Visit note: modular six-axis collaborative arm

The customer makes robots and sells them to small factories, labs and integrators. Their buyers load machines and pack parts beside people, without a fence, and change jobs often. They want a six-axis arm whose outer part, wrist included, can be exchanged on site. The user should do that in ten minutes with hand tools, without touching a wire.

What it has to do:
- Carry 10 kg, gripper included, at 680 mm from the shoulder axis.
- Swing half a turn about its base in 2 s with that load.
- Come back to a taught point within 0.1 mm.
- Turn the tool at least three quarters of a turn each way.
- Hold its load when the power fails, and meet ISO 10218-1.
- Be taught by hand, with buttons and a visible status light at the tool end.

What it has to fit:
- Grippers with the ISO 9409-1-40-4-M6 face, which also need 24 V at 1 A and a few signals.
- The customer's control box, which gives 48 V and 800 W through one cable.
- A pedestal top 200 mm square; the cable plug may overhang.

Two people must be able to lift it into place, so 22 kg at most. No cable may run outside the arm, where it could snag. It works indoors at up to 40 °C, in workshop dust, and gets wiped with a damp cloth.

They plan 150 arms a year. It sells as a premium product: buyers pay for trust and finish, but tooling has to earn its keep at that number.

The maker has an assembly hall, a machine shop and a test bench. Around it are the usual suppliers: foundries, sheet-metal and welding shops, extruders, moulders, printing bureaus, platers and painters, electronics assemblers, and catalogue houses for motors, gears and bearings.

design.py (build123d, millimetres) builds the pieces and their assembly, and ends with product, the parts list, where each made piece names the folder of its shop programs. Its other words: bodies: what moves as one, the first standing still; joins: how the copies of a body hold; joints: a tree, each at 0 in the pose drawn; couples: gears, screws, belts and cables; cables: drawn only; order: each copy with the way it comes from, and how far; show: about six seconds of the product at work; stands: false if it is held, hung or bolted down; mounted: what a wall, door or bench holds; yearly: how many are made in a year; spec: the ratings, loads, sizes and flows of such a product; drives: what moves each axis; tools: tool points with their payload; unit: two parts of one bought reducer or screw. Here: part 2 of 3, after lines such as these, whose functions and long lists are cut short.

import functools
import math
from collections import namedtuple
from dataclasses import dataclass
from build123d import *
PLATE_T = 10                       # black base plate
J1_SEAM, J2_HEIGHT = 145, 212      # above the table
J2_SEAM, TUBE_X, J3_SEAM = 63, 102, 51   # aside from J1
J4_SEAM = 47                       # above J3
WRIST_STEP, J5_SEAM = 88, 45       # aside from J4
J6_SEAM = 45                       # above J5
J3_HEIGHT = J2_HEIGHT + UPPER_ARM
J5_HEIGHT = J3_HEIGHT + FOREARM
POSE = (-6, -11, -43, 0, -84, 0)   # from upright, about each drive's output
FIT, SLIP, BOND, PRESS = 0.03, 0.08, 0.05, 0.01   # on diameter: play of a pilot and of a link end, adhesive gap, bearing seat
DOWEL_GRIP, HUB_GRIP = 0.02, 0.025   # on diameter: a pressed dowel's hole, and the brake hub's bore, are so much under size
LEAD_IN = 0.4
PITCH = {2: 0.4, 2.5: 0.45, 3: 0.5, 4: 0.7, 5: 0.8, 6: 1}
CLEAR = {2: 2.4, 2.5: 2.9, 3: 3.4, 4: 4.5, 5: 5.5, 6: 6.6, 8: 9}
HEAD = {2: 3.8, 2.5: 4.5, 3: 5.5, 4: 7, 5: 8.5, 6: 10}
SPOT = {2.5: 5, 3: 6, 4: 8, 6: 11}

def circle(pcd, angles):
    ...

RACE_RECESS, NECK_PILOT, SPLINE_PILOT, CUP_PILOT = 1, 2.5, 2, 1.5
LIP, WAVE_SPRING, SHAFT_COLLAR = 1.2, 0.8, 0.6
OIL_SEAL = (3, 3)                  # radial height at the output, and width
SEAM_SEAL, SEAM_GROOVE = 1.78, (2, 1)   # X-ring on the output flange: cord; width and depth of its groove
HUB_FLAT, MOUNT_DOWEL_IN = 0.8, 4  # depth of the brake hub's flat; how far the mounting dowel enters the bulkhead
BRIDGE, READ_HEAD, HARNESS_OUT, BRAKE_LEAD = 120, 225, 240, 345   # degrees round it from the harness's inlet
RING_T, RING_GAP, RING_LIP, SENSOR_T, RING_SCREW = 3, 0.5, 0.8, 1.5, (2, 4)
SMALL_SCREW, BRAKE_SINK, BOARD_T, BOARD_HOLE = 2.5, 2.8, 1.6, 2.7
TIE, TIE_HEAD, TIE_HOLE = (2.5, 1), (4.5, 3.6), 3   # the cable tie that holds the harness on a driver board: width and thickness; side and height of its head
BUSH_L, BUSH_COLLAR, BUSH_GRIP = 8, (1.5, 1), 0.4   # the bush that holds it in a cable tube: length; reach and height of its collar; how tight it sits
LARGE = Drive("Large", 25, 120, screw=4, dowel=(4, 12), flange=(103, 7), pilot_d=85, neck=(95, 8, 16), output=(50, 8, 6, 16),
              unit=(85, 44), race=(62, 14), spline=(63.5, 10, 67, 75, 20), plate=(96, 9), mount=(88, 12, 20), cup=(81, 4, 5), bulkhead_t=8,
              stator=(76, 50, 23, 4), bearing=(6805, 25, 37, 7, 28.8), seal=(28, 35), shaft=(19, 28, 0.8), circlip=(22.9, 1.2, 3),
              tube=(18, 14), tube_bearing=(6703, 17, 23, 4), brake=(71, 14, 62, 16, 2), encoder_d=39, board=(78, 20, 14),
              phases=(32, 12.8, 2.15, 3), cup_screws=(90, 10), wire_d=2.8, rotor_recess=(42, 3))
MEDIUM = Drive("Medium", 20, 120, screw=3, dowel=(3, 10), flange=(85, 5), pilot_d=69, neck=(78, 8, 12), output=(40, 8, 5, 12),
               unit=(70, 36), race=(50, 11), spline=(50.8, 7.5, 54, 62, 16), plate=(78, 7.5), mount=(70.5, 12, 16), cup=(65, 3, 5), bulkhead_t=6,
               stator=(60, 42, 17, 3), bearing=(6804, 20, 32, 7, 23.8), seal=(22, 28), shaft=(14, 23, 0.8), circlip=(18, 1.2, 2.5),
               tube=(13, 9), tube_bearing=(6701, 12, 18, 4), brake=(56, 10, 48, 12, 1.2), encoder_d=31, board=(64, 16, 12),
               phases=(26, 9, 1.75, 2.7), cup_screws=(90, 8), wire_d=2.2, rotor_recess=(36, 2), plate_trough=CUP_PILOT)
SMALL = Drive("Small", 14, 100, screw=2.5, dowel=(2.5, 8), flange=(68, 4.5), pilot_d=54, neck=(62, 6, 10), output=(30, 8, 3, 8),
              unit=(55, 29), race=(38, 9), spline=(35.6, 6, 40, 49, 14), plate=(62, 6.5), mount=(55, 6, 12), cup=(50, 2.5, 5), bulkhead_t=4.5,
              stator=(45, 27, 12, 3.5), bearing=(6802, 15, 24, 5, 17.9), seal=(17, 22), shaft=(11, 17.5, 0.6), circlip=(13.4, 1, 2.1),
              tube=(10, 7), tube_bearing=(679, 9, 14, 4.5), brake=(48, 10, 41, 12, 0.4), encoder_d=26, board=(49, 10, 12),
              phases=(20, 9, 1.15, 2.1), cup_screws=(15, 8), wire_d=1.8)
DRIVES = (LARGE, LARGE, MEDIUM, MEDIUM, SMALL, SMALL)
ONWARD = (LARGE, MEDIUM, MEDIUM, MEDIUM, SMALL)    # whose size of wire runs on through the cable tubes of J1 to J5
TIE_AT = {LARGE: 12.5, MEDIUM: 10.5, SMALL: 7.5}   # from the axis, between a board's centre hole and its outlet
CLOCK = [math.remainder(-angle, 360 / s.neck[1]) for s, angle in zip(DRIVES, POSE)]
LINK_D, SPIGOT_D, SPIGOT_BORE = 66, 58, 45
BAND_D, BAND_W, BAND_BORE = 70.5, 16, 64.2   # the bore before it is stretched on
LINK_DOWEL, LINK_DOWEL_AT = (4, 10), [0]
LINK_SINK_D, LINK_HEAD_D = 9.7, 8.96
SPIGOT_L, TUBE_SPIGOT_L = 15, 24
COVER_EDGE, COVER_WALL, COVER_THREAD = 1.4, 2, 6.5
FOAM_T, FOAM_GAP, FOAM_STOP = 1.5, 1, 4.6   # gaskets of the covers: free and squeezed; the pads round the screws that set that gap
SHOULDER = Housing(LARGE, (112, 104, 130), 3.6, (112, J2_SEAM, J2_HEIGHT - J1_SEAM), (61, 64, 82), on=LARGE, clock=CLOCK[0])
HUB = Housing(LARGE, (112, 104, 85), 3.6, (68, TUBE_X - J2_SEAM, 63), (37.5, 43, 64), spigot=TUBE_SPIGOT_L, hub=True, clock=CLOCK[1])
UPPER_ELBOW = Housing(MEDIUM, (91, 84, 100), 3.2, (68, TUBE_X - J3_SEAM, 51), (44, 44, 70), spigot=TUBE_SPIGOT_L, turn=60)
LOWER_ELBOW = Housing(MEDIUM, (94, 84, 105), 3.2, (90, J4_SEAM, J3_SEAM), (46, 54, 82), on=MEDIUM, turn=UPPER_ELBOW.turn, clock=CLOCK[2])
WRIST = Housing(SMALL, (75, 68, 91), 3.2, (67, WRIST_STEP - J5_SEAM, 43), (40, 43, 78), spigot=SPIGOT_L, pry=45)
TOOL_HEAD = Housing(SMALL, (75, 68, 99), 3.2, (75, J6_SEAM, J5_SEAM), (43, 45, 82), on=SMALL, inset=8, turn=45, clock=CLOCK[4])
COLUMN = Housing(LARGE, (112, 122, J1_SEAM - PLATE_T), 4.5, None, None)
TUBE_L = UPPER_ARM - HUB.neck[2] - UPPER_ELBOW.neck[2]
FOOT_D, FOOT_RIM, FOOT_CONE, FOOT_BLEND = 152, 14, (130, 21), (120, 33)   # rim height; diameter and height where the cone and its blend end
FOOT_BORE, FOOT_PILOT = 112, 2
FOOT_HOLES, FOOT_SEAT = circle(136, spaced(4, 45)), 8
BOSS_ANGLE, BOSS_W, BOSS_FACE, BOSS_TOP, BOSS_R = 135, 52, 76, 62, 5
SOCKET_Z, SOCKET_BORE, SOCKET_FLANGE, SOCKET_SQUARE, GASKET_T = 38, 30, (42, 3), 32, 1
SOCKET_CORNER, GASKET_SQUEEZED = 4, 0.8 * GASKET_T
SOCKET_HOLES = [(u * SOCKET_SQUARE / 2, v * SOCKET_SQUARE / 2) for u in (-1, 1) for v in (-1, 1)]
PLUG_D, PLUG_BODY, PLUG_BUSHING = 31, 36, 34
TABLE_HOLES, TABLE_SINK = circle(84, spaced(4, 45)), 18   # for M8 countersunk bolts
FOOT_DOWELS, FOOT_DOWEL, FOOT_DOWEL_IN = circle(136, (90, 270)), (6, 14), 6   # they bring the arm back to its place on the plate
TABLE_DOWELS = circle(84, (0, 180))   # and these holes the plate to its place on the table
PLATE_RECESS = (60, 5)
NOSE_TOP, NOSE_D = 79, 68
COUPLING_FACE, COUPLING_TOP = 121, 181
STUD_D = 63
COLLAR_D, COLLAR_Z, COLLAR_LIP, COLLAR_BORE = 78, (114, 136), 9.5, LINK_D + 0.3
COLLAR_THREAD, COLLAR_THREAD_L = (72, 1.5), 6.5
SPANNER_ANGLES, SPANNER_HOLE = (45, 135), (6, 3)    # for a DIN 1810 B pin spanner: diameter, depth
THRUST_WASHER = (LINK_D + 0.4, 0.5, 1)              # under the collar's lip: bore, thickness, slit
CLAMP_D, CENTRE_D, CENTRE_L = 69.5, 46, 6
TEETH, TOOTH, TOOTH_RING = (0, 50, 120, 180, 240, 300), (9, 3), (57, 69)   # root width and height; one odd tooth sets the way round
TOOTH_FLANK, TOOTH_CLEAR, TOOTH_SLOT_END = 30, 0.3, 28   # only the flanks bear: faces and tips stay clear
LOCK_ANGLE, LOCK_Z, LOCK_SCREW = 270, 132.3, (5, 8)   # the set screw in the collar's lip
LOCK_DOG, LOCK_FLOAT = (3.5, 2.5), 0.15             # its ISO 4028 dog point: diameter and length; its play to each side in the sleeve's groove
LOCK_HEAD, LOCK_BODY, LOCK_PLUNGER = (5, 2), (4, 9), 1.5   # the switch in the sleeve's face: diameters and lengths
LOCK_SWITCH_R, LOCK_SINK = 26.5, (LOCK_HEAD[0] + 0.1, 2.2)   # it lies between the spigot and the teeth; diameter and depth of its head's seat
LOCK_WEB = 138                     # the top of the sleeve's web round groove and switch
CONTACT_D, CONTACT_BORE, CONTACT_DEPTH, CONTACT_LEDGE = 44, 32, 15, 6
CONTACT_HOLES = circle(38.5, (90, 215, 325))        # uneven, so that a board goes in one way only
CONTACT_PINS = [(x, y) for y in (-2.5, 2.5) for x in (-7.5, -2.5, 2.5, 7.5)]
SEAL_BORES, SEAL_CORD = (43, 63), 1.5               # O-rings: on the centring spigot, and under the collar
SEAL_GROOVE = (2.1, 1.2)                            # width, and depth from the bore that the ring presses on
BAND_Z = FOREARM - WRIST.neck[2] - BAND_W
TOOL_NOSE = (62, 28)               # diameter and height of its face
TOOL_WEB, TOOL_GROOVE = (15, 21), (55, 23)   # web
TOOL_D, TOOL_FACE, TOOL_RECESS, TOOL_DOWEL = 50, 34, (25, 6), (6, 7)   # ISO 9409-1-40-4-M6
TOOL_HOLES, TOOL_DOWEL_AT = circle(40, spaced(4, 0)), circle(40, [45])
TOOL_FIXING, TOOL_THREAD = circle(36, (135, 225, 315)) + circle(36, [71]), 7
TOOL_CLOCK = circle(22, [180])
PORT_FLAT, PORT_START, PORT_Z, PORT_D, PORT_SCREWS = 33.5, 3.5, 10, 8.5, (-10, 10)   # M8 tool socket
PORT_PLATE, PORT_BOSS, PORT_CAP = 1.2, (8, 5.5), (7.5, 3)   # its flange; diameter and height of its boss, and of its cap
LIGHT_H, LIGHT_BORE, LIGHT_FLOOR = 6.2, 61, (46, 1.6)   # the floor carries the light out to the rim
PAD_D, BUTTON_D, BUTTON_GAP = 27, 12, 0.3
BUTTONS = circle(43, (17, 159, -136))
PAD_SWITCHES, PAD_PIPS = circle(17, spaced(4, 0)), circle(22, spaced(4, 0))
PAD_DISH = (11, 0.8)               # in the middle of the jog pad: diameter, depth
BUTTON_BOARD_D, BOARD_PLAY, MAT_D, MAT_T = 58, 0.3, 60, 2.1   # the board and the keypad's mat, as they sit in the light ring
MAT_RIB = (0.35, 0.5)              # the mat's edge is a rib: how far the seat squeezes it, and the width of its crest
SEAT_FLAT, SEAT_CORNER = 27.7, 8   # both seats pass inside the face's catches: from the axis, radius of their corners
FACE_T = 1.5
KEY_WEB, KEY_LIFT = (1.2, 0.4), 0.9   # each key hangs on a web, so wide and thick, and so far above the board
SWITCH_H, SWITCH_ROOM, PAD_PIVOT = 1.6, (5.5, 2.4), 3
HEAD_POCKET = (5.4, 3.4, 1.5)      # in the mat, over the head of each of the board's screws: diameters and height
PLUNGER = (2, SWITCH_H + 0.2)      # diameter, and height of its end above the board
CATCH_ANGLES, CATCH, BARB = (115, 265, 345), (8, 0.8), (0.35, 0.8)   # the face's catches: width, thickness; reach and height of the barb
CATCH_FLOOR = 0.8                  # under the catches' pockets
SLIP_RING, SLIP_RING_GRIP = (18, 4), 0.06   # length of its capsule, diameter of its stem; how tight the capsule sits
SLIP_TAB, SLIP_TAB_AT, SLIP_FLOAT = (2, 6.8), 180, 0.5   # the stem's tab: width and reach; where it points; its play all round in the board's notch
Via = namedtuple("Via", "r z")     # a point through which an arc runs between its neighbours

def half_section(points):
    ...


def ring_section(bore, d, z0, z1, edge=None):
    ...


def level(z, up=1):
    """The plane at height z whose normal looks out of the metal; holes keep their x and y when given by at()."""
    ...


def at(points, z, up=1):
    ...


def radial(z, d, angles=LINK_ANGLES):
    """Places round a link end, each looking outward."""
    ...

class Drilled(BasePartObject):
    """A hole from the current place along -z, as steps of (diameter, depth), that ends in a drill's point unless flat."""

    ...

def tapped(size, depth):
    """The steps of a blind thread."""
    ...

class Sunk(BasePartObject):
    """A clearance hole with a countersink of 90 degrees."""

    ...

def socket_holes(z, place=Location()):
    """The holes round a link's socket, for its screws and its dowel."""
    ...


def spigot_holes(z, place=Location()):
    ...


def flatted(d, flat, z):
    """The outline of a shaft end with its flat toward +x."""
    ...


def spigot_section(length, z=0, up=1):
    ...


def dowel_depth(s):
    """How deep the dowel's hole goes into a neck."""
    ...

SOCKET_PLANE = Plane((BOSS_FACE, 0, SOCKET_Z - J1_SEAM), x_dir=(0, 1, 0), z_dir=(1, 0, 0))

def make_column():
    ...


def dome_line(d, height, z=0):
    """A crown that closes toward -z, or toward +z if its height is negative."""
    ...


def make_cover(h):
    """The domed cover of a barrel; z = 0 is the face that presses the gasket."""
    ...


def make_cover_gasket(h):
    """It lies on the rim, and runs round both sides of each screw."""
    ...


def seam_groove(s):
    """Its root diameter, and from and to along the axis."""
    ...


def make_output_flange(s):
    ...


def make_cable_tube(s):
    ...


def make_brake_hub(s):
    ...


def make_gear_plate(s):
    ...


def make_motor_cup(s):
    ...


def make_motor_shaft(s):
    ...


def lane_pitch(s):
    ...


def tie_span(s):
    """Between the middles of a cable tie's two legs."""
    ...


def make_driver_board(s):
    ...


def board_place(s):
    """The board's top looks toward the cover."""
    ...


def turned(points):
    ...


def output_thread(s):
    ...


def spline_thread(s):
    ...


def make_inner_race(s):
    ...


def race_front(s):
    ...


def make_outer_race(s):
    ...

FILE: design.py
def lip_seal(bore, d, face, way):
    """Its closed face lies at that height, and its lip points the given way, toward the grease."""
    r, outer, back = bore / 2, d / 2, face + way * OIL_SEAL[1]
    return turned([(r, back - way * 0.5), (r + 0.7, back - way * 0.5), (r + 1.1, face + way), (outer - 1, face + way), (outer - 1, back), (outer, back), (outer, face),
                   (outer - 1, face), (r + 0.6, face + way * 0.3)])


def make_oil_seal(s):
    return lip_seal(s.race[0], s.race[0] + 2 * OIL_SEAL[0], race_front(s), -1)


def make_input_seal(s):
    return lip_seal(*s.seal, s.z_seal, 1)


def make_seam_seal(s):
    """Drawn at its free section: the housing's bore squeezes it by a tenth."""
    (root, z0, z1), half = seam_groove(s), SEAM_SEAL / 2
    lobes = [(1, 0.5), (1, 1), (0.5, 1), (0, 0.6), (-0.5, 1), (-1, 1), (-1, 0.5), (-0.6, 0)]
    return turned([(root / 2 + half + way * half * u, (z0 + z1) / 2 + way * half * v) for way in (1, -1) for u, v in lobes])


def make_circlip(s):
    groove, thick, wide = s.circlip
    with BuildPart() as part:
        with BuildSketch(level(s.z_circlip)):
            Circle(groove / 2 + wide)
            Circle(groove / 2, mode=Mode.SUBTRACT)
            Rectangle(groove, 2, align=(Align.MIN, Align.CENTER), mode=Mode.SUBTRACT)
        extrude(amount=thick)
    return part.part


def make_circular_spline(s):
    bore, pilot = s.spline[0] / 2 + 0.2, s.spline[2] / 2
    with BuildPart() as part:
        revolve(half_section([(bore, s.z_spline - SPLINE_PILOT + 0.3), (pilot, s.z_spline - SPLINE_PILOT + 0.3, 0.3), (pilot, s.z_spline), (s.unit[0] / 2, s.z_spline, 0.3),
                              (s.unit[0] / 2, s.z_spline + s.spline[1], 0.3), (bore, s.z_spline + s.spline[1])]), Axis.Z)
        with Locations(*at(s.spline_holes, s.z_spline)):
            Hole(CLEAR[s.screw] / 2)
    return part.part


CUP_WALL = 0.6


def make_flexspline(s):
    r, top, bore, boss = s.spline[0] / 2, s.z_race - s.race[1], s.tube[0] / 2 + 0.5, 0.32 * s.spline[0]
    return turned([(r - CUP_WALL, s.z_spline), (r, s.z_spline), (r, top - 1, 0.5), (boss, top - 1), (boss, top), (bore, top), (bore, top - 3),
                   (boss, top - 3), (boss, top - 1 - CUP_WALL), (r - CUP_WALL, top - 1 - CUP_WALL, 0.3)])


def make_wave_generator(s):
    """Its hub runs in the input seal and bears on the front bearing's inner ring; the circlip holds it there."""
    bore, hub, r = s.end_d / 2, s.seal[0] / 2, s.spline[0] / 2 - CUP_WALL - 0.05
    with BuildPart() as part:
        revolve(half_section([(bore, s.z_seal, 0.3), (hub, s.z_seal, 0.3), (hub, s.z_spline), (r, s.z_spline, 0.3), (r, s.z_circlip, 0.3), (0, s.z_circlip), (0, s.z_spline), (bore, s.z_spline)]), Axis.Z)
        extrude(flatted(s.end_d, s.shaft[2], s.z_spline), amount=s.spline[1], mode=Mode.SUBTRACT)
    return part.part


def make_stator(s):
    r, bore, front, rear, turns = s.stator[0] / 2, s.stator[1] / 2, s.z_stack, s.z_stack - s.stator[2], s.stator[3]
    return turned([(bore, rear), (bore + 1, rear), (bore + 1, rear - turns, 1), (r - 1.5, rear - turns, 1), (r - 1.5, rear), (r, rear), (r, front),
                   (r - 1.5, front), (r - 1.5, front + turns, 1), (bore + 1, front + turns, 1), (bore + 1, front), (bore, front)])


def make_rotor(s):
    """Its hub stops on the shaft's collar, either way round; its rim carries the magnets, and is as long as the stack."""
    (recess, deep), front, rear = s.rotor_recess, s.z_stack, s.z_stack - s.stator[2]
    with BuildPart() as part:
        revolve(half_section(ring_section(s.shaft[1], s.stator[1] - 1, rear + deep, front - deep, 0.3)), Axis.Z)
        if deep:
            revolve(half_section(ring_section(recess, s.stator[1] - 1, rear, front, 0.3)), Axis.Z)
    return part.part


def bearing_ring(bore, d, width, land, outer):
    r, back = (land / 2 + 0.25, d / 2) if outer else (land / 2, bore / 2)
    return turned([(back, 0, 0.2), (r, 0), (r, 0.2 * width), Via(r + (d - land) / 5, width / 2), (r, 0.8 * width), (r, width), (back, width, 0.2)])


def make_bearing(s, outer):
    return bearing_ring(*s.bearing[1:], outer)


def make_tube_bearing(s, outer):
    return bearing_ring(*s.tube_bearing[1:], s.tube_bearing[1] + 2.5, outer)


def make_wave_spring(s):
    return turned(ring_section(s.bearing[2] - 4, s.bearing[2] - 0.4, s.z_cup + LIP, s.z_rear_bearing))


PILLAR_AF, PILLAR_THREAD = 4.5, 5


def disc_size(s):
    """Radius, front and back of the brake's friction disc."""
    return s.lead_r - s.lead_hole / 2 - 1.5, s.z_cup - 1.6, s.z_cup - 3.6


def make_brake(s):
    r, hub, (disc, front, back) = s.brake[0] / 2, s.hub_d / 2 + 2.5, disc_size(s)
    with BuildPart() as part:
        revolve(half_section([(hub, s.z_brake), (r, s.z_brake, LEAD_IN), (r, s.z_cup, LEAD_IN), (hub, s.z_cup), (hub, front + 0.1), (disc + 0.4, front + 0.1), (disc + 0.4, back - 0.1), (hub, back - 0.1)]), Axis.Z)
        with Locations(*at(s.brake_holes, s.z_brake + BRAKE_SINK, -1)):
            Drilled((SPOT[SMALL_SCREW], 0), (CLEAR[SMALL_SCREW], s.brake[1]), flat=True, above=BRAKE_SINK)
        with Locations(*at(s.pillar_holes, s.z_brake, -1)):
            Drilled((SMALL_SCREW, PILLAR_THREAD + 1), flat=True)
        with Locations(*at(s.head_holes, s.z_brake, -1)):
            Drilled((2, 4), flat=True)
        with Locations(*at(s.lead_holes, s.z_cup)):
            Hole(s.lead_hole / 2)
    return part.part


def make_brake_disc(s):
    hub, (disc, front, back) = s.hub_d / 2 + 2, disc_size(s)
    with BuildPart() as part:
        revolve(half_section([(0, back - 3), (hub, back - 3), (hub, back), (disc, back), (disc, front), (hub, front), (hub, s.z_cup - 1), (0, s.z_cup - 1)]), Axis.Z)
        extrude(flatted(s.hub_d, HUB_FLAT, s.z_brake), amount=s.brake[1], mode=Mode.SUBTRACT)
    return part.part


def ring_screws(s):
    """Where the tips of the set screws bear: of the motor's ring, and of the output's."""
    return ((s.hub_d - FIT) / 2 - HUB_FLAT, s.z_motor_ring - RING_T / 2), ((s.tube_seat - PRESS) / 2, s.z_output_ring - RING_T / 2)


def encoder_ring(s, section, z):
    with BuildPart() as part:
        revolve(half_section(section), Axis.Z)
        with Locations(*radial(z, s.encoder_d, [0])):
            Drilled((RING_SCREW[0], s.encoder_d / 2), flat=True)
    return part.part


def make_motor_encoder_ring(s):
    return encoder_ring(s, ring_section(s.hub_d - 1, s.encoder_d, s.z_motor_ring - RING_T, s.z_motor_ring, 0.2), ring_screws(s)[0][1])


def make_output_encoder_ring(s):
    """Its lip stops on the tube's end, and gives the harness a smooth mouth."""
    bore, r, mouth_r, front, rear = s.tube_seat / 2, s.encoder_d / 2, s.tube[1] / 2, s.z_output_ring, s.z_output_ring - RING_T
    return encoder_ring(s, [(bore, front, 0.3), (r, front, 0.2), (r, rear, 0.2), (bore + 1.5, rear), (bore + 1, rear - RING_LIP), (mouth_r, rear - RING_LIP, 0.5), (mouth_r, rear), (bore, rear)],
                        ring_screws(s)[1][1])


READ_HEAD_T = RING_GAP + RING_T + RING_GAP + SENSOR_T


def make_read_head(s):
    """A block beside the two rings, with a tongue between them that carries a sensor on each face."""
    outer, inner = s.brake[2] / 2 + 2, s.encoder_d / 2 + 1
    with BuildPart() as part:
        with Locations(Rot(0, 0, READ_HEAD) * Pos(outer, 0, s.z_brake - READ_HEAD_T)):
            Box(outer - inner, 13, READ_HEAD_T, align=(Align.MAX, Align.CENTER, Align.MIN))
            Box(outer - inner + 6, 10, SENSOR_T, align=(Align.MAX, Align.CENTER, Align.MIN))
        with Locations(*at(s.head_holes, s.z_brake)):
            Hole(CLEAR[2] / 2)
    return part.part


def make_pillar(height):
    """A hexagon spacer, male at its foot and female at its top."""
    with BuildPart() as part:
        with BuildSketch():
            RegularPolygon(PILLAR_AF / 2, 6, major_radius=False)
        extrude(amount=height)
        Cylinder(SMALL_SCREW / 2, PILLAR_THREAD, align=(Align.CENTER, Align.CENTER, Align.MAX))
        with Locations(level(height)):
            Drilled((SMALL_SCREW, PILLAR_THREAD + 1), flat=True)
    return part.part


def make_cable_tie(k):
    """Drawn tight round the harness of drive k and the board under it. z = 0 is the board's top, and the harness runs along x."""
    (wide, thick), (side, high), span, wire = TIE, TIE_HEAD, tie_span(DRIVES[k]), ONWARD[k].wire_d
    with BuildPart() as part:
        with BuildSketch(Plane.YZ):
            with Locations((0, (wire - BOARD_T) / 2)):
                RectangleRounded(span + thick, wire + BOARD_T + 2 * thick, thick)
                Rectangle(span - thick, wire + BOARD_T, mode=Mode.SUBTRACT)
        extrude(amount=wide / 2, both=True)
        with Locations((0, 0, wire)):
            Box(side, side, high, align=(Align.CENTER, Align.CENTER, Align.MIN))
    return part.part


def make_harness_bush(k):
    """It is opened round the harness, and pushed into the front of drive k's cable tube, whose bore squeezes it shut. Drawn without its slit"""
    r, (reach, high), wire = (DRIVES[k].tube[1] + BUSH_GRIP) / 2, BUSH_COLLAR, ONWARD[k]
    with BuildPart() as part:
        revolve(half_section([(0, -BUSH_L), (r, -BUSH_L, 0.5), (r, 0), (r + reach, 0), (r + reach, high, 0.3), (0, high)]), Axis.Z)
        with BuildSketch(level(high)):
            SlotCenterToCenter(2 * lane_pitch(wire), wire.wire_d, rotation=90)
        extrude(amount=-BUSH_L - high, mode=Mode.SUBTRACT)
    return part.part


@functools.cache
def make_screw(standard, size, length):
    d, high = {"ISO4762": (HEAD[size], size), "ISO7380": (1.9 * size - 0.05, 0.56 * size), "ISO10642": (2.24 * size, 0)}[standard]
    head = {"ISO4762": [(size / 2, 0), (d / 2, 0), (d / 2, high, size / 10)], "ISO7380": [(size / 2, 0), (d / 2, 0), (d / 2, 0.2), Via(0.38 * d, 0.72 * high), (0.22 * d, high)],
            "ISO10642": [(size / 2, (size - d) / 2), (d / 2, 0)]}[standard]
    with BuildPart() as part:
        revolve(half_section([(0, -length), (size / 2, -length, size / 10), *head, (0, high)]), Axis.Z)
        with BuildSketch(level(high)):
            RegularPolygon(size * (0.4 if standard == "ISO4762" else 0.3), 6, major_radius=False)
        extrude(amount=-0.45 * size, mode=Mode.SUBTRACT)
    return part.part


def make_set_screw(size, length):
    with BuildPart() as part:
        revolve(half_section(ring_section(0, size, -length, 0, size / 10)), Axis.Z)
        with BuildSketch():
            RegularPolygon(0.225 * size, 6, major_radius=False)
        extrude(amount=-0.6 * size, mode=Mode.SUBTRACT)
    return part.part


def make_dowel(d, length):
    return turned(ring_section(0, d, 0, length, 0.3))


# ---- Base
def base_plate_profile():
    r, pilot, recess, floor = FOOT_D / 2, FOOT_BORE / 2 - 0.05, PLATE_RECESS[0] / 2, PLATE_RECESS[1]
    return [(0, 0), (r, 0, 0.5), (r, PLATE_T, 0.5), (pilot, PLATE_T), (pilot, PLATE_T + FOOT_PILOT, LEAD_IN), (pilot - 2, PLATE_T + FOOT_PILOT), (pilot - 2, PLATE_T),
            (recess, PLATE_T, 0.5), (recess, floor), (0, floor)]


def make_base_plate():
    with BuildPart() as part:
        revolve(half_section(base_plate_profile()), Axis.Z)
        with Locations(*FOOT_HOLES):
            Hole(3)
        with Locations(*at(TABLE_HOLES, PLATE_T)):
            Sunk(8, TABLE_SINK, PLATE_T)
        with Locations(*at(FOOT_DOWELS, PLATE_T)):
            Drilled((FOOT_DOWEL[0] - DOWEL_GRIP, FOOT_DOWEL_IN))
        with Locations(*TABLE_DOWELS):
            Hole(FOOT_DOWEL[0] / 2)
    return part.part


def socket_plate(thickness, bore):
    with BuildPart() as part:
        with BuildSketch():
            RectangleRounded(SOCKET_FLANGE[0], SOCKET_FLANGE[0], SOCKET_CORNER)
            Circle(bore / 2, mode=Mode.SUBTRACT)
            with Locations(*SOCKET_HOLES):
                Circle(CLEAR[3] / 2, mode=Mode.SUBTRACT)
        extrude(amount=thickness)
    return part.part


def make_socket_gasket():
    return socket_plate(GASKET_T, SOCKET_BORE)


PLUG_NOSE, SOCKET_DEPTH = (24, 14), 20


def make_base_socket():
    with BuildPart() as part:
        add(socket_plate(SOCKET_FLANGE[1], PLUG_NOSE[0] + 0.2))
        floor, bore, r = SOCKET_FLANGE[1] - PLUG_NOSE[1], PLUG_NOSE[0] / 2 + 0.1, SOCKET_BORE / 2 - 0.3
        revolve(half_section([(0, -SOCKET_DEPTH), (r, -SOCKET_DEPTH, 1), (r, 0), (bore, 0), (bore, floor + 4.2), (bore + 0.7, floor + 4.2), (bore + 0.7, floor), (0, floor)]), Axis.Z)
    return part.part


def make_plug_latch():
    r = PLUG_D / 2
    with BuildPart() as part:
        with BuildSketch(Plane.YZ):
            Polygon((r - 1, 4), (r + 2, 4), (r + 4.5, 18), (r + 4.5, 24), (r - 1, 30), align=None)
        extrude(amount=4.5, both=True)
    return part.part


def make_plug_body():
    r = PLUG_D / 2
    with BuildPart() as part:
        revolve(half_section([(0, -2), (PLUG_NOSE[0] / 2 - 2, -2), (PLUG_NOSE[0] / 2 - 2, -PLUG_NOSE[1]), (PLUG_NOSE[0] / 2 - 1, -PLUG_NOSE[1]), (PLUG_NOSE[0] / 2 + 0.5, 4 - PLUG_NOSE[1]), (PLUG_NOSE[0] / 2, 4 - PLUG_NOSE[1]),
                              (PLUG_NOSE[0] / 2, 0), (r + 0.5, 0, 0.5), (r + 0.5, PLUG_BODY - 14), (r, PLUG_BODY - 13), (r, PLUG_BODY), (0, PLUG_BODY)]), Axis.Z)
        add(make_plug_latch(), mode=Mode.SUBTRACT)
    return part.part


def make_plug_bushing():
    r, end = PLUG_D / 2, PLUG_BODY + PLUG_BUSHING
    with BuildPart() as part:
        revolve(half_section([(4.2, PLUG_BODY), (r, PLUG_BODY), (r, PLUG_BODY + 12), (r - 1, PLUG_BODY + 18), (r - 1.5, end - 3), (r - 5, end), (4.2, end)]), Axis.Z)
        with BuildSketch(level(PLUG_BODY + 18)):
            Circle(r + 1)
            RegularPolygon(r - 3, 6, major_radius=False, mode=Mode.SUBTRACT)
        extrude(amount=PLUG_BUSHING, mode=Mode.SUBTRACT)
    return part.part


# ---- Tube, bands, nose and coupling
def upper_tube_profile():
    return ring_section(SPIGOT_D, LINK_D, 0, TUBE_L, LEAD_IN)


def make_upper_tube():
    with BuildPart() as part:
        revolve(half_section(upper_tube_profile()), Axis.Z)
        for z in (BAND_W / 2, TUBE_L - BAND_W / 2):
            add(socket_holes(z), mode=Mode.SUBTRACT)
    return part.part


def band_profile():
    bore, r, w = BAND_BORE / 2, BAND_D / 2, BAND_W - 0.2
    return [(bore, 0.2), (r - 1, 0.2), Via(r, BAND_W / 2), (r - 1, w), (bore, w)]


def make_band():
    return turned(band_profile())


def nose_profile():
    s, top, r = MEDIUM, NOSE_TOP - J4_SEAM, LOWER_ELBOW.barrel[0] / 2
    return [(s.pilot_d / 2, 0, LEAD_IN), (r, 0), Via(r - 3.4, top / 2 + 1), (NOSE_D / 2, top), *spigot_section(SPIGOT_L, top)[1:3],
            (SPIGOT_BORE / 2, top + SPIGOT_L, LEAD_IN), (SPIGOT_BORE / 2, top - 3), (s.pilot_d / 2, top - 13)]

def make_nose():
    s = MEDIUM
    with BuildPart() as part:
        revolve(half_section(nose_profile()), Axis.Z)
        with Locations(*at(s.neck_holes, 0, -1)):
            Drilled(*tapped(s.screw, s.neck_thread))
        with Locations(*at(s.neck_dowel, 0, -1)):
            Drilled((s.dowel[0] + BOND, dowel_depth(s)))
        add(spigot_holes(NOSE_TOP - J4_SEAM + BAND_W / 2), mode=Mode.SUBTRACT)
    return part.part


CONTACT_Z = (COUPLING_FACE - CONTACT_DEPTH, COUPLING_FACE - CENTRE_L)   # the faces that the two contact boards lie on
THREAD_Z = (COUPLING_FACE - COLLAR_THREAD_L, COUPLING_FACE)
SLEEVE_FACE, LIP_Z, SPANNER_Z = COUPLING_FACE + TOOTH_CLEAR, COLLAR_Z[1] - COLLAR_LIP, COLLAR_Z[1] - COLLAR_LIP / 2
SLEEVE_SHOULDER = LIP_Z - THRUST_WASHER[1]
SEALS = ((CENTRE_D, COUPLING_FACE - CENTRE_L / 2), (COLLAR_BORE, LIP_Z + SEAL_CORD))   # the bore that each O-ring presses on, and its height
LOCK_GROOVE = (COLLAR_D - 2 * LOCK_SCREW[1], *(LOCK_Z + side * (LOCK_DOG[0] / 2 + LOCK_FLOAT) for side in (-1, 1)))   # all round the sleeve: root diameter, from and to
LOCK_SWITCH_AT, LOCK_SEAT = circle(2 * LOCK_SWITCH_R, [LOCK_ANGLE]), SLEEVE_FACE + LOCK_SINK[1]


def coupling_stud_profile():
    thread, band, top = COLLAR_THREAD[0] / 2, NOSE_TOP + BAND_W, COUPLING_FACE + TOOTH[1]
    ledge = CONTACT_Z[0] - CONTACT_LEDGE
    return [(SPIGOT_D / 2, NOSE_TOP, LEAD_IN), (LINK_D / 2, NOSE_TOP, LEAD_IN), (LINK_D / 2, band), (STUD_D / 2, band), (STUD_D / 2, THREAD_Z[0]), (thread, THREAD_Z[0], 1),
            (thread, COUPLING_FACE, 1), (TOOTH_RING[1] / 2, COUPLING_FACE), (TOOTH_RING[1] / 2, top, LEAD_IN), (TOOTH_RING[0] / 2, top, LEAD_IN), (TOOTH_RING[0] / 2, COUPLING_FACE),
            (CENTRE_D / 2, COUPLING_FACE, 0.8), (CENTRE_D / 2, CONTACT_Z[0]), (CONTACT_BORE / 2, CONTACT_Z[0], 0.3), (CONTACT_BORE / 2, ledge, 0.3),
            (SPIGOT_D / 2 - 3, ledge), (SPIGOT_D / 2 - 3, band), (SPIGOT_D / 2, band)]


def tooth_width(z):
    return TOOTH[0] - 2 * (z - COUPLING_FACE) * math.tan(math.radians(TOOTH_FLANK))


def tooth_bars(start, top):
    """Tapered bars that run outward at each tooth, with a round inner end."""
    with BuildPart() as bars:
        with BuildSketch(level(COUPLING_FACE)):
            with Locations(*(Rot(0, 0, a) * Pos(start + 10, 0) for a in TEETH)):
                SlotCenterToCenter(20, TOOTH[0])
        extrude(amount=top - COUPLING_FACE, taper=TOOTH_FLANK)
    return bars.part


def make_coupling_stud():
    top = COUPLING_FACE + TOOTH[1]
    with BuildPart() as gaps:
        revolve(half_section(ring_section(CENTRE_D + 6, COLLAR_D, COUPLING_FACE, top)), Axis.Z)
        add(tooth_bars(TOOTH_SLOT_END - 5, top), mode=Mode.SUBTRACT)
    with BuildPart() as part:
        revolve(half_section(coupling_stud_profile()), Axis.Z)
        add(gaps.part, mode=Mode.SUBTRACT)
        add(socket_holes(NOSE_TOP + BAND_W / 2), mode=Mode.SUBTRACT)
        with Locations(*at(CONTACT_HOLES, CONTACT_Z[0])):
            Drilled((SMALL_SCREW, CONTACT_LEDGE), flat=True)
    return part.part


def make_lock_switch():
    """It is screwed in until its head seats, at z = 0. Drawn closed: the stud's face has pushed the plunger half way in."""
    (head, high), (d, length) = LOCK_HEAD, LOCK_BODY
    with BuildPart() as part:
        revolve(half_section([(0, -length), (d / 2, -length, 0.3), (d / 2, 0), (head / 2, 0), (head / 2, high, 0.2), (0, high)]), Axis.Z)
        with BuildSketch(level(high)):
            Rectangle(head, 0.8)
            Circle(LOCK_PLUNGER / 2, mode=Mode.SUBTRACT)
        extrude(amount=-high / 2, mode=Mode.SUBTRACT)
        Cylinder(LOCK_PLUNGER / 2, LOCK_SEAT - COUPLING_FACE, align=(Align.CENTER, Align.CENTER, Align.MIN))
    return part.part


def make_lock_screw():
    """Tightened to 2 N m, it clamps the collar on the floor of the sleeve's groove, wherever the collar has come to rest.
    Eased by half a turn, it lets the collar turn and still holds it captive."""
    (size, length), (dog, long) = LOCK_SCREW, LOCK_DOG
    with BuildPart() as part:
        add(make_set_screw(size, length - long))
        with Locations((0, 0, -length)):
            Cylinder(dog / 2, long, align=(Align.CENTER, Align.CENTER, Align.MIN))
    return part.part


def seal_groove(bore, z):
    return ring_section(bore - 2 * SEAL_GROOVE[1], bore, z - SEAL_GROOVE[0] / 2, z + SEAL_GROOVE[0] / 2)


def coupling_sleeve_profile():
    centre = (CENTRE_D - SLIP) / 2
    return [(CONTACT_BORE / 2, CONTACT_Z[1], 0.3), (centre, CONTACT_Z[1], 0.5),
            (centre, SLEEVE_FACE), (CLAMP_D / 2, SLEEVE_FACE, 0.3), (CLAMP_D / 2, SLEEVE_SHOULDER), (LINK_D / 2, SLEEVE_SHOULDER), (LINK_D / 2, COUPLING_TOP, LEAD_IN),
            (SPIGOT_D / 2, COUPLING_TOP, LEAD_IN), (SPIGOT_D / 2, LOCK_WEB), (CONTACT_BORE / 2, LOCK_WEB, 0.3)]


def make_coupling_sleeve():
    with BuildPart() as part:
        revolve(half_section(coupling_sleeve_profile()), Axis.Z)
        for seal in SEALS:
            revolve(half_section(seal_groove(*seal)), Axis.Z, mode=Mode.SUBTRACT)
        revolve(half_section(ring_section(LOCK_GROOVE[0], LINK_D, *LOCK_GROOVE[1:])), Axis.Z, mode=Mode.SUBTRACT)
        add(tooth_bars(TOOTH_SLOT_END, SLEEVE_FACE + TOOTH[1]), mode=Mode.SUBTRACT)
        add(socket_holes(COUPLING_TOP - BAND_W / 2), mode=Mode.SUBTRACT)
        with Locations(*at(CONTACT_HOLES, CONTACT_Z[1], -1)):
            Drilled(*tapped(SMALL_SCREW, COVER_THREAD))
        with Locations(*at(LOCK_SWITCH_AT, SLEEVE_FACE, -1)):
            Drilled(LOCK_SINK, (LOCK_BODY[0], LOCK_WEB - SLEEVE_FACE), flat=True)
    return part.part


def collar_profile():
    """Its outside is knurled. Its lip wedges the sleeve's slots onto the stud's teeth. With MoS2 paste on thread and washer, and drawn to 110 N m against
    J4's brake, it presses with 9.5 to 14 kN (friction 0.15 to 0.1). The teeth then stay home to 140 N m of bending at least; a brake stop under full load asks 120.
    The lock screw's point runs in the sleeve's groove, so the sleeve seats only as the collar is screwed home, and lifts off as it is undone."""
    thread = COLLAR_THREAD[0] / 2
    return [(thread, COLLAR_Z[0], LEAD_IN), (COLLAR_D / 2, COLLAR_Z[0], 0.5), (COLLAR_D / 2, COLLAR_Z[1], 0.5), (COLLAR_BORE / 2, COLLAR_Z[1], LEAD_IN), (COLLAR_BORE / 2, LIP_Z, LEAD_IN),
            (thread + 0.3, LIP_Z), (thread + 0.3, COUPLING_FACE + 2), (thread, COUPLING_FACE + 2)]


def make_collar():
    with BuildPart() as part:
        revolve(half_section(collar_profile()), Axis.Z)
        with Locations(*radial(SPANNER_Z, COLLAR_D, SPANNER_ANGLES)):
            Drilled(SPANNER_HOLE)
        with Locations(*radial(LOCK_Z, COLLAR_D, [LOCK_ANGLE])):
            Drilled((LOCK_SCREW[0], (COLLAR_D - COLLAR_BORE) / 2 + 1), flat=True)
    return part.part


def make_thrust_washer():
    """It keeps the collar's lip from galling on the sleeve, and is the same in every module.
    It is slit: when worn, it springs over the sleeve's shoulder while the lock screw is out and the collar slid back."""
    bore, thickness, slit = THRUST_WASHER
    with BuildPart() as part:
        with BuildSketch():
            Circle(CLAMP_D / 2)
            Circle(bore / 2, mode=Mode.SUBTRACT)
            Rectangle(CLAMP_D, slit, align=(Align.MAX, Align.CENTER), mode=Mode.SUBTRACT)
        extrude(amount=thickness)
    return part.part


def make_o_ring(bore):
    with BuildPart() as part:
        Torus((bore + SEAL_CORD) / 2, SEAL_CORD / 2)
    return part.part


def contact_board_outline():
    with BuildSketch() as outline:
        Circle(CONTACT_D / 2)
        with Locations(*CONTACT_HOLES):
            Circle(BOARD_HOLE / 2, mode=Mode.SUBTRACT)
    return outline.sketch


def make_contact_board():
    with BuildPart() as part:
        extrude(contact_board_outline(), amount=BOARD_T)
    return part.part


def make_contact_block():
    """Eight spring pins, drawn as they sit: pressed in by 0.7 mm."""
    high = CONTACT_Z[1] - CONTACT_Z[0] - 2 * BOARD_T
    with BuildPart() as part:
        Box(21, 11, high - 2, align=(Align.CENTER, Align.CENTER, Align.MIN))
        with Locations(*CONTACT_PINS):
            Cylinder(0.9, high, align=(Align.CENTER, Align.CENTER, Align.MIN))
    return part.part


# ---- Tool end
def tool_nose_profile():
    s, r, (face, top) = SMALL, TOOL_HEAD.barrel[0] / 2, TOOL_NOSE
    return [(s.pilot_d / 2, 0, LEAD_IN), (r, 0), Via(r - 1.7, top / 2), (face / 2, top), (TOOL_GROOVE[0] / 2, top, 0.8), (TOOL_GROOVE[0] / 2, TOOL_GROOVE[1]),
            ((TOOL_D + FIT) / 2, TOOL_GROOVE[1], 0.3), ((TOOL_D + FIT) / 2, TOOL_WEB[1]), (7, TOOL_WEB[1]), (7, TOOL_WEB[0]), (s.pilot_d / 2, TOOL_WEB[0])]


PORT_PLANE = Plane((-PORT_FLAT, 0, PORT_Z), x_dir=(0, 1, 0), z_dir=(-1, 0, 0))


def make_tool_nose():
    s = SMALL
    with BuildPart() as part:
        revolve(half_section(tool_nose_profile()), Axis.Z)
        with Locations((-PORT_FLAT, 0, PORT_START)):
            Box(10, TOOL_D, TOOL_FACE, align=(Align.MAX, Align.CENTER, Align.MIN), mode=Mode.SUBTRACT)
        with Locations(*at(s.neck_holes, 0, -1)):
            Drilled(*tapped(s.screw, s.neck_thread))
        with Locations(*at(s.neck_dowel, 0, -1)):
            Drilled((s.dowel[0] + BOND, dowel_depth(s)))
        with Locations(*TOOL_FIXING):
            Hole(CLEAR[4] / 2)
        with Locations(*TOOL_CLOCK):
            Hole((3 + BOND) / 2)
        with Locations(PORT_PLANE):
            Drilled((PORT_D, PORT_FLAT - s.pilot_d / 2 + 1), flat=True)
            with Locations(*((y, 0) for y in PORT_SCREWS)):
                Drilled((SMALL_SCREW, PORT_FLAT - s.pilot_d / 2 + 2.6), flat=True)
    return part.part


def tool_flange_profile():
    r, recess, floor = TOOL_D / 2, TOOL_RECESS[0] / 2, TOOL_FACE - TOOL_RECESS[1]
    return [(0, TOOL_WEB[1]), (r, TOOL_WEB[1], LEAD_IN), (r, TOOL_FACE, 0.5), (recess, TOOL_FACE, 0.5), (recess, floor), (6.5, floor, 0.5), (6.5, floor - 1), (0, floor - 1)]


def make_tool_flange():
    with BuildPart() as part:
        revolve(half_section(tool_flange_profile()), Axis.Z)
        with Locations(*TOOL_HOLES):
            Hole(3)
        with Locations(*at(TOOL_DOWEL_AT, TOOL_FACE)):
            Drilled(TOOL_DOWEL)
        with Locations(*at(TOOL_FIXING, TOOL_WEB[1], -1)):
            Drilled(*tapped(4, TOOL_THREAD))
        with Locations(*at(TOOL_CLOCK, TOOL_WEB[1], -1)):
            Drilled((3 - DOWEL_GRIP, 4))
    return part.part


def make_tool_socket():
    r, top = PORT_BOSS[0] / 2, PORT_BOSS[1]
    with BuildPart() as part:
        with BuildSketch():
            SlotOverall(PORT_SCREWS[1] - PORT_SCREWS[0] + 7, 11)
        extrude(amount=PORT_PLATE)
        revolve(half_section([(0, -9), (r, -9, 0.5), (r, top, 0.4), (r - 1.2, top), (r - 1.2, PORT_PLATE), (0, PORT_PLATE)]), Axis.Z)
        with Locations(*((y, 0) for y in PORT_SCREWS)):
            Hole(CLEAR[SMALL_SCREW] / 2)
    return part.part


def make_tool_socket_cap():
    plug, foot, r, top = PORT_BOSS[0] / 2 - 1.2, PORT_BOSS[1], PORT_CAP[0] / 2, PORT_BOSS[1] + PORT_CAP[1]
    return turned([(0, PORT_PLATE + 1), (plug, PORT_PLATE + 1, 0.3), (plug, foot), (r, foot), (r, top, 0.5), (0, top)])


def make_slip_ring_capsule():
    """It is pushed into the end of J6's cable tube, and turns with the tool."""
    s = SMALL
    r, lip = (s.tube[1] + SLIP_RING_GRIP) / 2, s.z_output_ring - RING_T - RING_LIP
    return turned([(0, lip - 1), (s.board[1] / 2 - 0.5, lip - 1), (s.board[1] / 2 - 0.5, lip), (r, lip), (r, lip + SLIP_RING[0], 0.5), (0, lip + SLIP_RING[0])])


def make_slip_ring_stem():
    """Only the capsule carries it. Its tab lies loose in a notch of the driver board, which keeps it from turning and puts no side load on it."""
    s, (wide, reach) = SMALL, SLIP_TAB
    with BuildPart() as part:
        revolve(half_section(ring_section(0, SLIP_RING[1], s.z_board - BOARD_T, s.z_output_ring - RING_T - RING_LIP - 1.1)), Axis.Z)
        with BuildSketch(level(s.z_board)):
            with Locations(Rot(0, 0, SLIP_TAB_AT) * Pos(reach / 2, 0)):
                SlotOverall(reach, wide)
        extrude(amount=-BOARD_T)
    return part.part


# The light ring, the button board, the keypad and the face stand on the head's gasket, with +z away from it
RIM_HOLES = [(x, -y) for x, y in TOOL_HEAD.cover_holes]
MAT_Z = LIGHT_FLOOR[1] + BOARD_T
FACE_Z = MAT_Z + MAT_T


def catches(section, width):
    """A section swept round the face's edge at each catch."""
    turn = math.degrees(2 * width / LIGHT_BORE)
    return [Rot(0, 0, a - turn / 2) * Solid.revolve(half_section(section), turn, Axis.Z) for a in CATCH_ANGLES]


def seat_outline(d, z, more=0.0):
    """A round seat of the light ring with its three flats, or an outline that is so much larger all round."""
    with BuildSketch(level(z)) as outline:
        Circle(d / 2 + more)
        with Locations(*(Rot(0, 0, a) * Pos(SEAT_FLAT + more, 0) for a in CATCH_ANGLES)):
            Rectangle(d, d, align=(Align.MIN, Align.CENTER), mode=Mode.SUBTRACT)
        fillet(outline.vertices(), SEAT_CORNER + more)
    return outline.sketch


def make_light_ring():
    """The catches' pockets are blind, and lie outside the seat that the keypad seals on."""
    r, bore, floor, (reach, high) = TOOL_HEAD.barrel[1] / 2, LIGHT_BORE / 2, LIGHT_FLOOR[0] / 2, BARB
    inner, outer, barb = bore - 2 * CATCH[1], bore + reach + 0.25, CATCH_FLOOR + high
    with BuildPart() as part:
        revolve(half_section([(floor, 0), (r, 0), (r, LIGHT_H - 2), Via(r - 0.6, LIGHT_H - 0.6), (r - 2, LIGHT_H), (bore, LIGHT_H, 0.3), (bore, FACE_Z), (floor, FACE_Z)]), Axis.Z)
        extrude(seat_outline(BUTTON_BOARD_D + 2 * BOARD_PLAY, LIGHT_FLOOR[1]), amount=BOARD_T, mode=Mode.SUBTRACT)
        extrude(seat_outline(MAT_D, MAT_Z), amount=MAT_T, mode=Mode.SUBTRACT)
        ledge = part.faces().filter_by(Plane.XY).filter_by_position(Axis.Z, FACE_Z - 0.1, FACE_Z + 0.1)[0]
        chamfer(ledge.inner_wires()[0].edges(), LEAD_IN)
        with Locations(*RIM_HOLES):
            Cylinder(FOAM_STOP / 2, FOAM_GAP, align=(Align.CENTER, Align.CENTER, Align.MAX))
            Hole(CLEAR[SMALL_SCREW] / 2)
        pocket = [(inner, CATCH_FLOOR), (outer, CATCH_FLOOR), (outer, barb - 0.15), (bore, barb + 0.15), (bore + 0.1, FACE_Z), (inner, FACE_Z)]
        add(catches(pocket, CATCH[0] + 1), mode=Mode.SUBTRACT)
    return part.part


def button_board_outline():
    with BuildSketch() as outline:
        add(seat_outline(BUTTON_BOARD_D + 2 * BOARD_PLAY, 0, -BOARD_PLAY))
        with Locations(*RIM_HOLES):
            Circle(BOARD_HOLE / 2, mode=Mode.SUBTRACT)
    return outline.sketch


def make_button_board():
    with BuildPart() as part:
        extrude(button_board_outline(), amount=BOARD_T)
    return part.part


def make_button_face():
    """It snaps into the light ring and keeps the keypad in. It is prised out with a blade to reach the board's screws."""
    r, tip, end, barb = LIGHT_BORE / 2 - 0.15, LIGHT_BORE / 2 + BARB[0], CATCH_FLOOR + 0.1, CATCH_FLOOR + BARB[1]
    with BuildPart() as part:
        revolve(half_section([(0, FACE_Z), (r, FACE_Z), (r, FACE_Z + FACE_T, 0.6), (0, FACE_Z + FACE_T)]), Axis.Z)
        add(catches([(r - CATCH[1], end), (r + 0.1, end), (tip, barb - 0.2), (tip, barb - 0.1), (r, barb + 0.15), (r, FACE_Z), (r - CATCH[1], FACE_Z)], CATCH[0]))
        Hole(PAD_D / 2 + BUTTON_GAP)
        with Locations(*BUTTONS):
            Hole(BUTTON_D / 2 + BUTTON_GAP)
    return part.part


KEYS = [(PAD_D, 1.4, (0, 0)), *((BUTTON_D, 0.8, p) for p in BUTTONS)]   # diameter, crown, place


def key_hollows():
    """The room over the board's screws, and under the keys and their webs, less the plungers and the pivot that the jog pad rocks on."""
    standing = (Align.CENTER, Align.CENTER, Align.MIN)
    with BuildPart() as room:
        for d, _, p in KEYS:
            with Locations((*p, MAT_Z)):
                Cylinder(d / 2 + KEY_WEB[0], KEY_LIFT, align=standing)
        with Locations(*at(BUTTONS + PAD_SWITCHES, MAT_Z)):
            Cylinder(SWITCH_ROOM[0] / 2, SWITCH_ROOM[1], align=standing)
        with Locations(*at(BUTTONS + PAD_SWITCHES, MAT_Z + PLUNGER[1])):
            Cylinder(PLUNGER[0] / 2, SWITCH_ROOM[1], align=standing, mode=Mode.SUBTRACT)
        with Locations((0, 0, MAT_Z)):
            Cylinder(PAD_PIVOT / 2, KEY_LIFT, align=standing, mode=Mode.SUBTRACT)
        with Locations(*at(RIM_HOLES, MAT_Z)):
            Cone(*(d / 2 for d in HEAD_POCKET[:2]), HEAD_POCKET[2], align=standing)
    return room.part


def make_keypad():
    """One rubber mat with the jog pad and three buttons. A key closes its switch after 0.35 mm, at about 3 N.
    The mat is the head's seal: it covers the board and its screws without a hole, and its rib, drawn at its free size, presses on the light ring all round."""
    web_top, top, (squeeze, crest), (dish, deep) = MAT_Z + KEY_LIFT + KEY_WEB[1], FACE_Z + FACE_T + 0.5, MAT_RIB, PAD_DISH
    keys = [Pos(*p) * turned([(0, MAT_Z), (d / 2, MAT_Z), *dome_line(d, -crown, top)]) for d, crown, p in KEYS]
    rim = top + KEYS[0][1] * (1 - (dish / PAD_D) ** 2)
    with BuildPart() as part:
        extrude(seat_outline(MAT_D, MAT_Z, squeeze), amount=MAT_T)
        chamfer(part.edges().filter_by(Plane.XY), (MAT_T - crest) / 2)
        with BuildSketch(level(web_top)):
            for d, _, p in KEYS:
                with Locations(p):
                    Circle(d / 2 + KEY_WEB[0])
        extrude(amount=MAT_T, mode=Mode.SUBTRACT)
        add(keys)
        revolve(half_section([*dome_line(dish, deep, rim), (0, rim + 1), (dish / 2, rim + 1)]), Axis.Z, mode=Mode.SUBTRACT)
        with Locations(*((x, y, top + 0.1) for x, y in PAD_PIPS)):
            Sphere(1)
        add(key_hollows(), mode=Mode.SUBTRACT)
    return part.part


# ---- Frames
SEATS = [Plane((0, 0, J1_SEAM), x_dir=(-1, 0, 0), z_dir=(0, 0, 1)), Plane((J2_SEAM, 0, J2_HEIGHT), x_dir=(0, 0, -1), z_dir=(1, 0, 0)),
         Plane((J3_SEAM, 0, J3_HEIGHT), x_dir=(0, 0, -1), z_dir=(-1, 0, 0)), Plane((0, 0, J3_HEIGHT + J4_SEAM), x_dir=(1, 0, 0), z_dir=(0, 0, 1)),
         Plane((J5_SEAM, 0, J5_HEIGHT), x_dir=(0, 0, -1), z_dir=(-1, 0, 0)), Plane((0, 0, J5_HEIGHT + J6_SEAM), x_dir=(1, 0, 0), z_dir=(0, 0, 1))]
LINK, FIXED, OUTPUT = [Location()], [], []
for seat, angle in zip(SEATS, POSE):
    FIXED.append(LINK[-1] * seat.location)
    OUTPUT.append(FIXED[-1] * Rot(0, 0, angle))
    LINK.append(OUTPUT[-1] * seat.location.inverse())
FIXED[0] = Pos(0, 0, J1_SEAM) * Rot(0, 0, BOSS_ANGLE)
TURNING = [place * Rot(0, 0, clock) for place, clock in zip(OUTPUT, CLOCK)]   # where each drive's output flange lies
HOUSINGS = (COLUMN, SHOULDER, UPPER_ELBOW, LOWER_ELBOW, WRIST, TOOL_HEAD)
HUB_PLACE = OUTPUT[1] * Rot(0, 180, 0)
TUBE_PLACE = LINK[2] * Pos(TUBE_X, 0, J2_HEIGHT + HUB.neck[2])
FOREARM_PLACE = LINK[4] * Pos(0, 0, J3_HEIGHT)
LOCK_PLACE = FOREARM_PLACE * Pos(0, 0, LOCK_Z) * Rot(0, 0, LOCK_ANGLE) * Rot(0, 90, 0)
SWITCH_PLACE = FOREARM_PLACE * at(LOCK_SWITCH_AT, LOCK_SEAT, -1)[0]
SOCKET_PLACE = FIXED[0] * SOCKET_PLANE.location
PLUG_PLACE = SOCKET_PLACE * Pos(0, 0, GASKET_SQUEEZED + SOCKET_FLANGE[1])
rim = lambda place, h: place * Pos(0, 0, -h.barrel[2] - FOAM_GAP)
on_rim = Pos(0, 0, FOAM_GAP - FOAM_T)   # a gasket is drawn at its free thickness, into the cover that presses it
RIM_PLACE = rim(FIXED[5], TOOL_HEAD) * Rot(180, 0, 0)
COVERS = [(rim(FIXED[1], SHOULDER), SHOULDER), (rim(HUB_PLACE, HUB), HUB), (rim(FIXED[2], UPPER_ELBOW), UPPER_ELBOW), (rim(FIXED[3], LOWER_ELBOW), LOWER_ELBOW), (rim(FIXED[4], WRIST), WRIST)]
BANDS = [TUBE_PLACE, TUBE_PLACE * Pos(0, 0, TUBE_L - BAND_W), *(FOREARM_PLACE * Pos(x, 0, z) for x, z in ((0, NOSE_TOP), (0, COUPLING_TOP - BAND_W), (WRIST_STEP, BAND_Z)))]
LINK_HEADS = radial(BAND_W / 2, LINK_D - (LINK_SINK_D - LINK_HEAD_D))
LINK_DOWEL_FOOT = radial(BAND_W / 2, LINK_D - 2 * (LINK_DOWEL[1] + 0.3), LINK_DOWEL_AT)[0]
TIES = [FIXED[k] * Rot(0, 0, HARNESS_OUT) * Pos(TIE_AT[s], 0) * level(s.z_board - BOARD_T, -1).location for k, s in enumerate(DRIVES[:5])]
CONTACT_BOARDS = [FOREARM_PLACE * level(CONTACT_Z[0] + BOARD_T, -1).location * Rot(0, 0, 180), FOREARM_PLACE * Pos(0, 0, CONTACT_Z[1] - BOARD_T)]

MOTOR_AMPS = {LARGE: 16, MEDIUM: 13, SMALL: 4}   # at peak torque; so wound, each motor makes 42 V at most at its top speed
Member = namedtuple("Member", "side shape places about")


def screws(side, size, length, places, standard="ISO4762"):
    return Member(side, lambda: make_screw(standard, size, length), places, {"bought": f"{standard} M{size:g}x{length:g}"})


def females(size, points, z, depth):
    return [{"male": False, "d": size, "pitch": PITCH[size], "from": [x, y, z], "to": [x, y, z + depth]} for x, y in points]

@functools.cache
def members(s):
    """The pieces of one drive: the side that carries each (fixed, output or rotor), its shape."""
    k = {LARGE: 0, MEDIUM: 1, SMALL: 2}[s]
    here, folder = [Location()], s.name.lower()
    made = lambda side, make, name, material, finish: Member(side, lambda: make(s), here, {"folder": f"{folder}_{name}", "material": material, "finish": finish})
    bought = lambda side, make, name, grams, finish="steel", places=here, **more: Member(side, lambda: make(s), places, {"bought": name, "grams": grams[k], "finish": finish, **more})
    gear = f"strain wave reducer size {s.gear_size}, {s.ratio}:1, high-torque hollow cup set in a slim unit with crossed roller bearing and oil seal"
    motor = f"frameless servo motor {s.stator[0]} x {s.stator[2]}, 48 V, {(450, 270, 90)[k]} W, {(2.3, 1.25, 0.45)[k]} N m at {MOTOR_AMPS[s]} A peak"
    brake = f"spring-applied brake {s.brake[0]} x {s.brake[1]}, 48 V 6 W, {s.brake[4]:g} N m"
    bearings = [Pos(0, 0, s.z_front_bearing), Pos(0, 0, s.z_rear_bearing)]
    bearing, tube_bearing = ("sealed ball bearing {}-2RS, {} x {} x {}".format(*sizes) for sizes in (s.bearing, s.tube_bearing))
    dowel = lambda side, length, places: Member(side, lambda: make_dowel(s.dowel[0], length), places, {"bought": f"ISO2338 {s.dowel[0]:g}x{length}"})
    ring_screw = lambda side, r, z: Member(side, lambda: make_set_screw(*RING_SCREW), radial(z, 2 * (r + RING_SCREW[1]), [0]), {"bought": "ISO4026 M{}x{}".format(*RING_SCREW)})
    ring_thread = lambda bore, z: [{"male": False, "d": RING_SCREW[0], "pitch": PITCH[RING_SCREW[0]], "from": [s.encoder_d / 2, 0, z], "to": [bore / 2, 0, z]}]
    motor_tip, output_tip = ring_screws(s)
    pillar = [{"male": True, "d": SMALL_SCREW, "pitch": PITCH[SMALL_SCREW], "from": [0, 0, 0], "to": [0, 0, -PILLAR_THREAD]}, *females(SMALL_SCREW, [(0, 0)], s.board[2], -PILLAR_THREAD - 1)]
    return {
        "output flange": made("output", make_output_flange, "output_flange", "aluminium 7075-T6", "aluminium"),
        "cable tube": made("output", make_cable_tube, "cable_tube", "aluminium 6061-T6", "aluminium"),
        "seam seal": bought("output", make_seam_seal, f"X-ring {(101.32, 82.27, 66.4)[k]} x {SEAM_SEAL}", (1, 0.8, 0.6), "black rubber", material="rubber NBR"),
        "gear inner race": bought("output", make_inner_race, gear, (290, 150, 70), threads=females(s.output[2], s.output_holes, s.z_race, -output_thread(s))),
        "gear outer race": bought("fixed", make_outer_race, gear, (600, 370, 190), threads=females(s.screw, s.spline_holes, s.z_spline + s.spline[1], spline_thread(s))),
        "gear oil seal": bought("fixed", make_oil_seal, gear, (5, 4, 3), "black rubber", material="rubber NBR"),
        "circular spline": bought("fixed", make_circular_spline, gear, (190, 105, 62)),
        "flexspline": bought("output", make_flexspline, gear, (60, 35, 17)),
        "wave generator": bought("rotor", make_wave_generator, gear, (170, 90, 36)),
        "output screw": screws("output", s.output[2], s.output[3], at(s.output_holes, 0)),
        "neck dowel": dowel("output", s.dowel[1], at(s.neck_dowel, -s.flange[1])),
        "neck screw": screws("output", s.screw, s.neck[2], at(s.neck_holes, -s.flange[1], -1)),
        "gear plate": made("fixed", make_gear_plate, "gear_plate", "aluminium 6061-T6", "aluminium"),
        "input seal": bought("fixed", make_input_seal, "shaft seal {} x {} x {}".format(*s.seal, OIL_SEAL[1]), (1.5, 1, 0.7), "black rubber", material="rubber FKM"),
        "circlip": bought("rotor", make_circlip, f"circlip DIN 471 for a {s.end_d} mm shaft", (1.8, 1.2, 0.6), "blackened steel", material="spring steel"),
        "spline screw": screws("fixed", s.screw, s.spline[4], at(s.spline_holes, s.z_plate + s.spline_sink, -1)),
        "motor shaft": made("rotor", make_motor_shaft, "motor_shaft", "alloy steel 42CrMo4", "steel"),
        "rotor": bought("rotor", make_rotor, motor, (193, 102, 26), "dark grey paint"),
        "bearing inner ring": bought("rotor", lambda s: make_bearing(s, False), bearing, (10, 8, 3.2), places=bearings),
        "bearing outer ring": bought("fixed", lambda s: make_bearing(s, True), bearing, (12, 10, 4.2), places=bearings),
        "brake hub": made("rotor", make_brake_hub, "brake_hub", "alloy steel 42CrMo4", "steel"),
        "tube bearing inner ring": bought("output", lambda s: make_tube_bearing(s, False), tube_bearing, (1.8, 1.3, 0.9), places=[Pos(0, 0, s.z_brake)]),
        "tube bearing outer ring": bought("rotor", lambda s: make_tube_bearing(s, True), tube_bearing, (2.2, 1.7, 1.1), places=[Pos(0, 0, s.z_brake)]),
        "wave spring": Member("fixed", lambda: make_wave_spring(s), here,
                              {"bought": f"wave spring washer for a {s.bearing[2]} mm bearing bore, 0.25 thick, 2 high when free", "material": "spring steel", "finish": "steel", "flexible": True}),
        "stator": bought("fixed", make_stator, motor, (490, 205, 115), "copper"),
        "motor cup": made("fixed", make_motor_cup, "motor_cup", "aluminium 6061-T6", "aluminium"),
        "mount dowel": dowel("fixed", s.dowel[1] + MOUNT_DOWEL_IN, at(s.mount_dowel, s.z_bulkhead - MOUNT_DOWEL_IN)),
        "cup screw": screws("fixed", SMALL_SCREW, s.cup_screws[1], at(s.cup_holes, s.z_bulkhead, -1)),
        "brake": bought("fixed", make_brake, brake, (320, 140, 105), "blackened steel",
                        threads=females(SMALL_SCREW, s.pillar_holes, s.z_brake, PILLAR_THREAD + 1) + females(2, s.head_holes, s.z_brake, 4)),
        "brake disc": bought("rotor", make_brake_disc, brake, (30, 16, 10)),
        "brake screw": screws("fixed", SMALL_SCREW, s.brake[3], at(s.brake_holes, s.z_brake + BRAKE_SINK, -1)),
        "motor encoder ring": bought("rotor", make_motor_encoder_ring, f"magnetic ring {s.encoder_d} mm, absolute, 17 bit, on a set-screw hub", (13, 8, 6), "blackened steel",
                                     threads=ring_thread(s.hub_d - 1, motor_tip[1])),
        "motor ring screw": ring_screw("rotor", *motor_tip),
        "read head": bought("fixed", make_read_head, f"read head for two {s.encoder_d} mm magnetic rings, 5 V, BiSS", (4, 3, 3), "green plastic"),
        "read head screw": screws("fixed", 2, 8, at(s.head_holes, s.z_brake - READ_HEAD_T, -1)),
        "output encoder ring": bought("output", make_output_encoder_ring, f"magnetic ring {s.encoder_d} mm, absolute, 19 bit, on a set-screw hub", (17, 11, 8), "blackened steel",
                                      threads=ring_thread(s.tube_seat, output_tip[1])),
        "output ring screw": ring_screw("output", *output_tip),
        "pillar": Member("fixed", lambda: make_pillar(s.board[2]), at(s.pillar_holes, s.z_brake, -1),
                         {"bought": f"hexagon spacer M2.5 x {s.board[2]}, male and female", "grams": 1.5, "material": "brass", "finish": "brass", "threads": pillar}),
        "mount screw": screws("fixed", s.screw, s.mount[2], at(s.mount_holes, s.z_seat, -1)),
        "driver board": Member("fixed", lambda: make_driver_board(s), [board_place(s)], {"folder": f"{folder}_driver_board", "material": "FR4", "finish": "green plastic"}),
        "board screw": screws("fixed", SMALL_SCREW, 6, at(s.pillar_holes, s.z_board - BOARD_T, -1), "ISO7380"),
    }


def copies(s, name):
    """The copies of one piece in both drives of that size."""
    member = members(s)[name]
    shape = member.shape()
    return [(TURNING if member.side == "output" else FIXED)[k] * place * shape for k in range(6) if DRIVES[k] is s for place in member.places]


if __name__ == "__main__":
    large_cover, medium_cover, band, contact_board = make_cover(SHOULDER), make_cover(UPPER_ELBOW), make_band(), make_contact_board()
    large_gasket, medium_gasket = make_cover_gasket(SHOULDER), make_cover_gasket(UPPER_ELBOW)
    short_screw, cover_screw = make_screw("ISO7380", SMALL_SCREW, 6), make_screw("ISO7380", SMALL_SCREW, 8)
    assembly = Compound(children=[
        Rot(0, 0, BOSS_ANGLE) * make_base_plate(),  # Base plate-1
        *[Rot(0, 0, BOSS_ANGLE) * p * make_dowel(*FOOT_DOWEL) for p in at(FOOT_DOWELS, PLATE_T - FOOT_DOWEL_IN)],  # Foot dowel
        FIXED[0] * make_column(),  # Column-1
        *[Rot(0, 0, BOSS_ANGLE) * p * make_screw("ISO4762", 6, 16) for p in at(FOOT_HOLES, PLATE_T + FOOT_SEAT)],  # Foot screw
        SOCKET_PLACE * make_socket_gasket(),  # Socket gasket-1
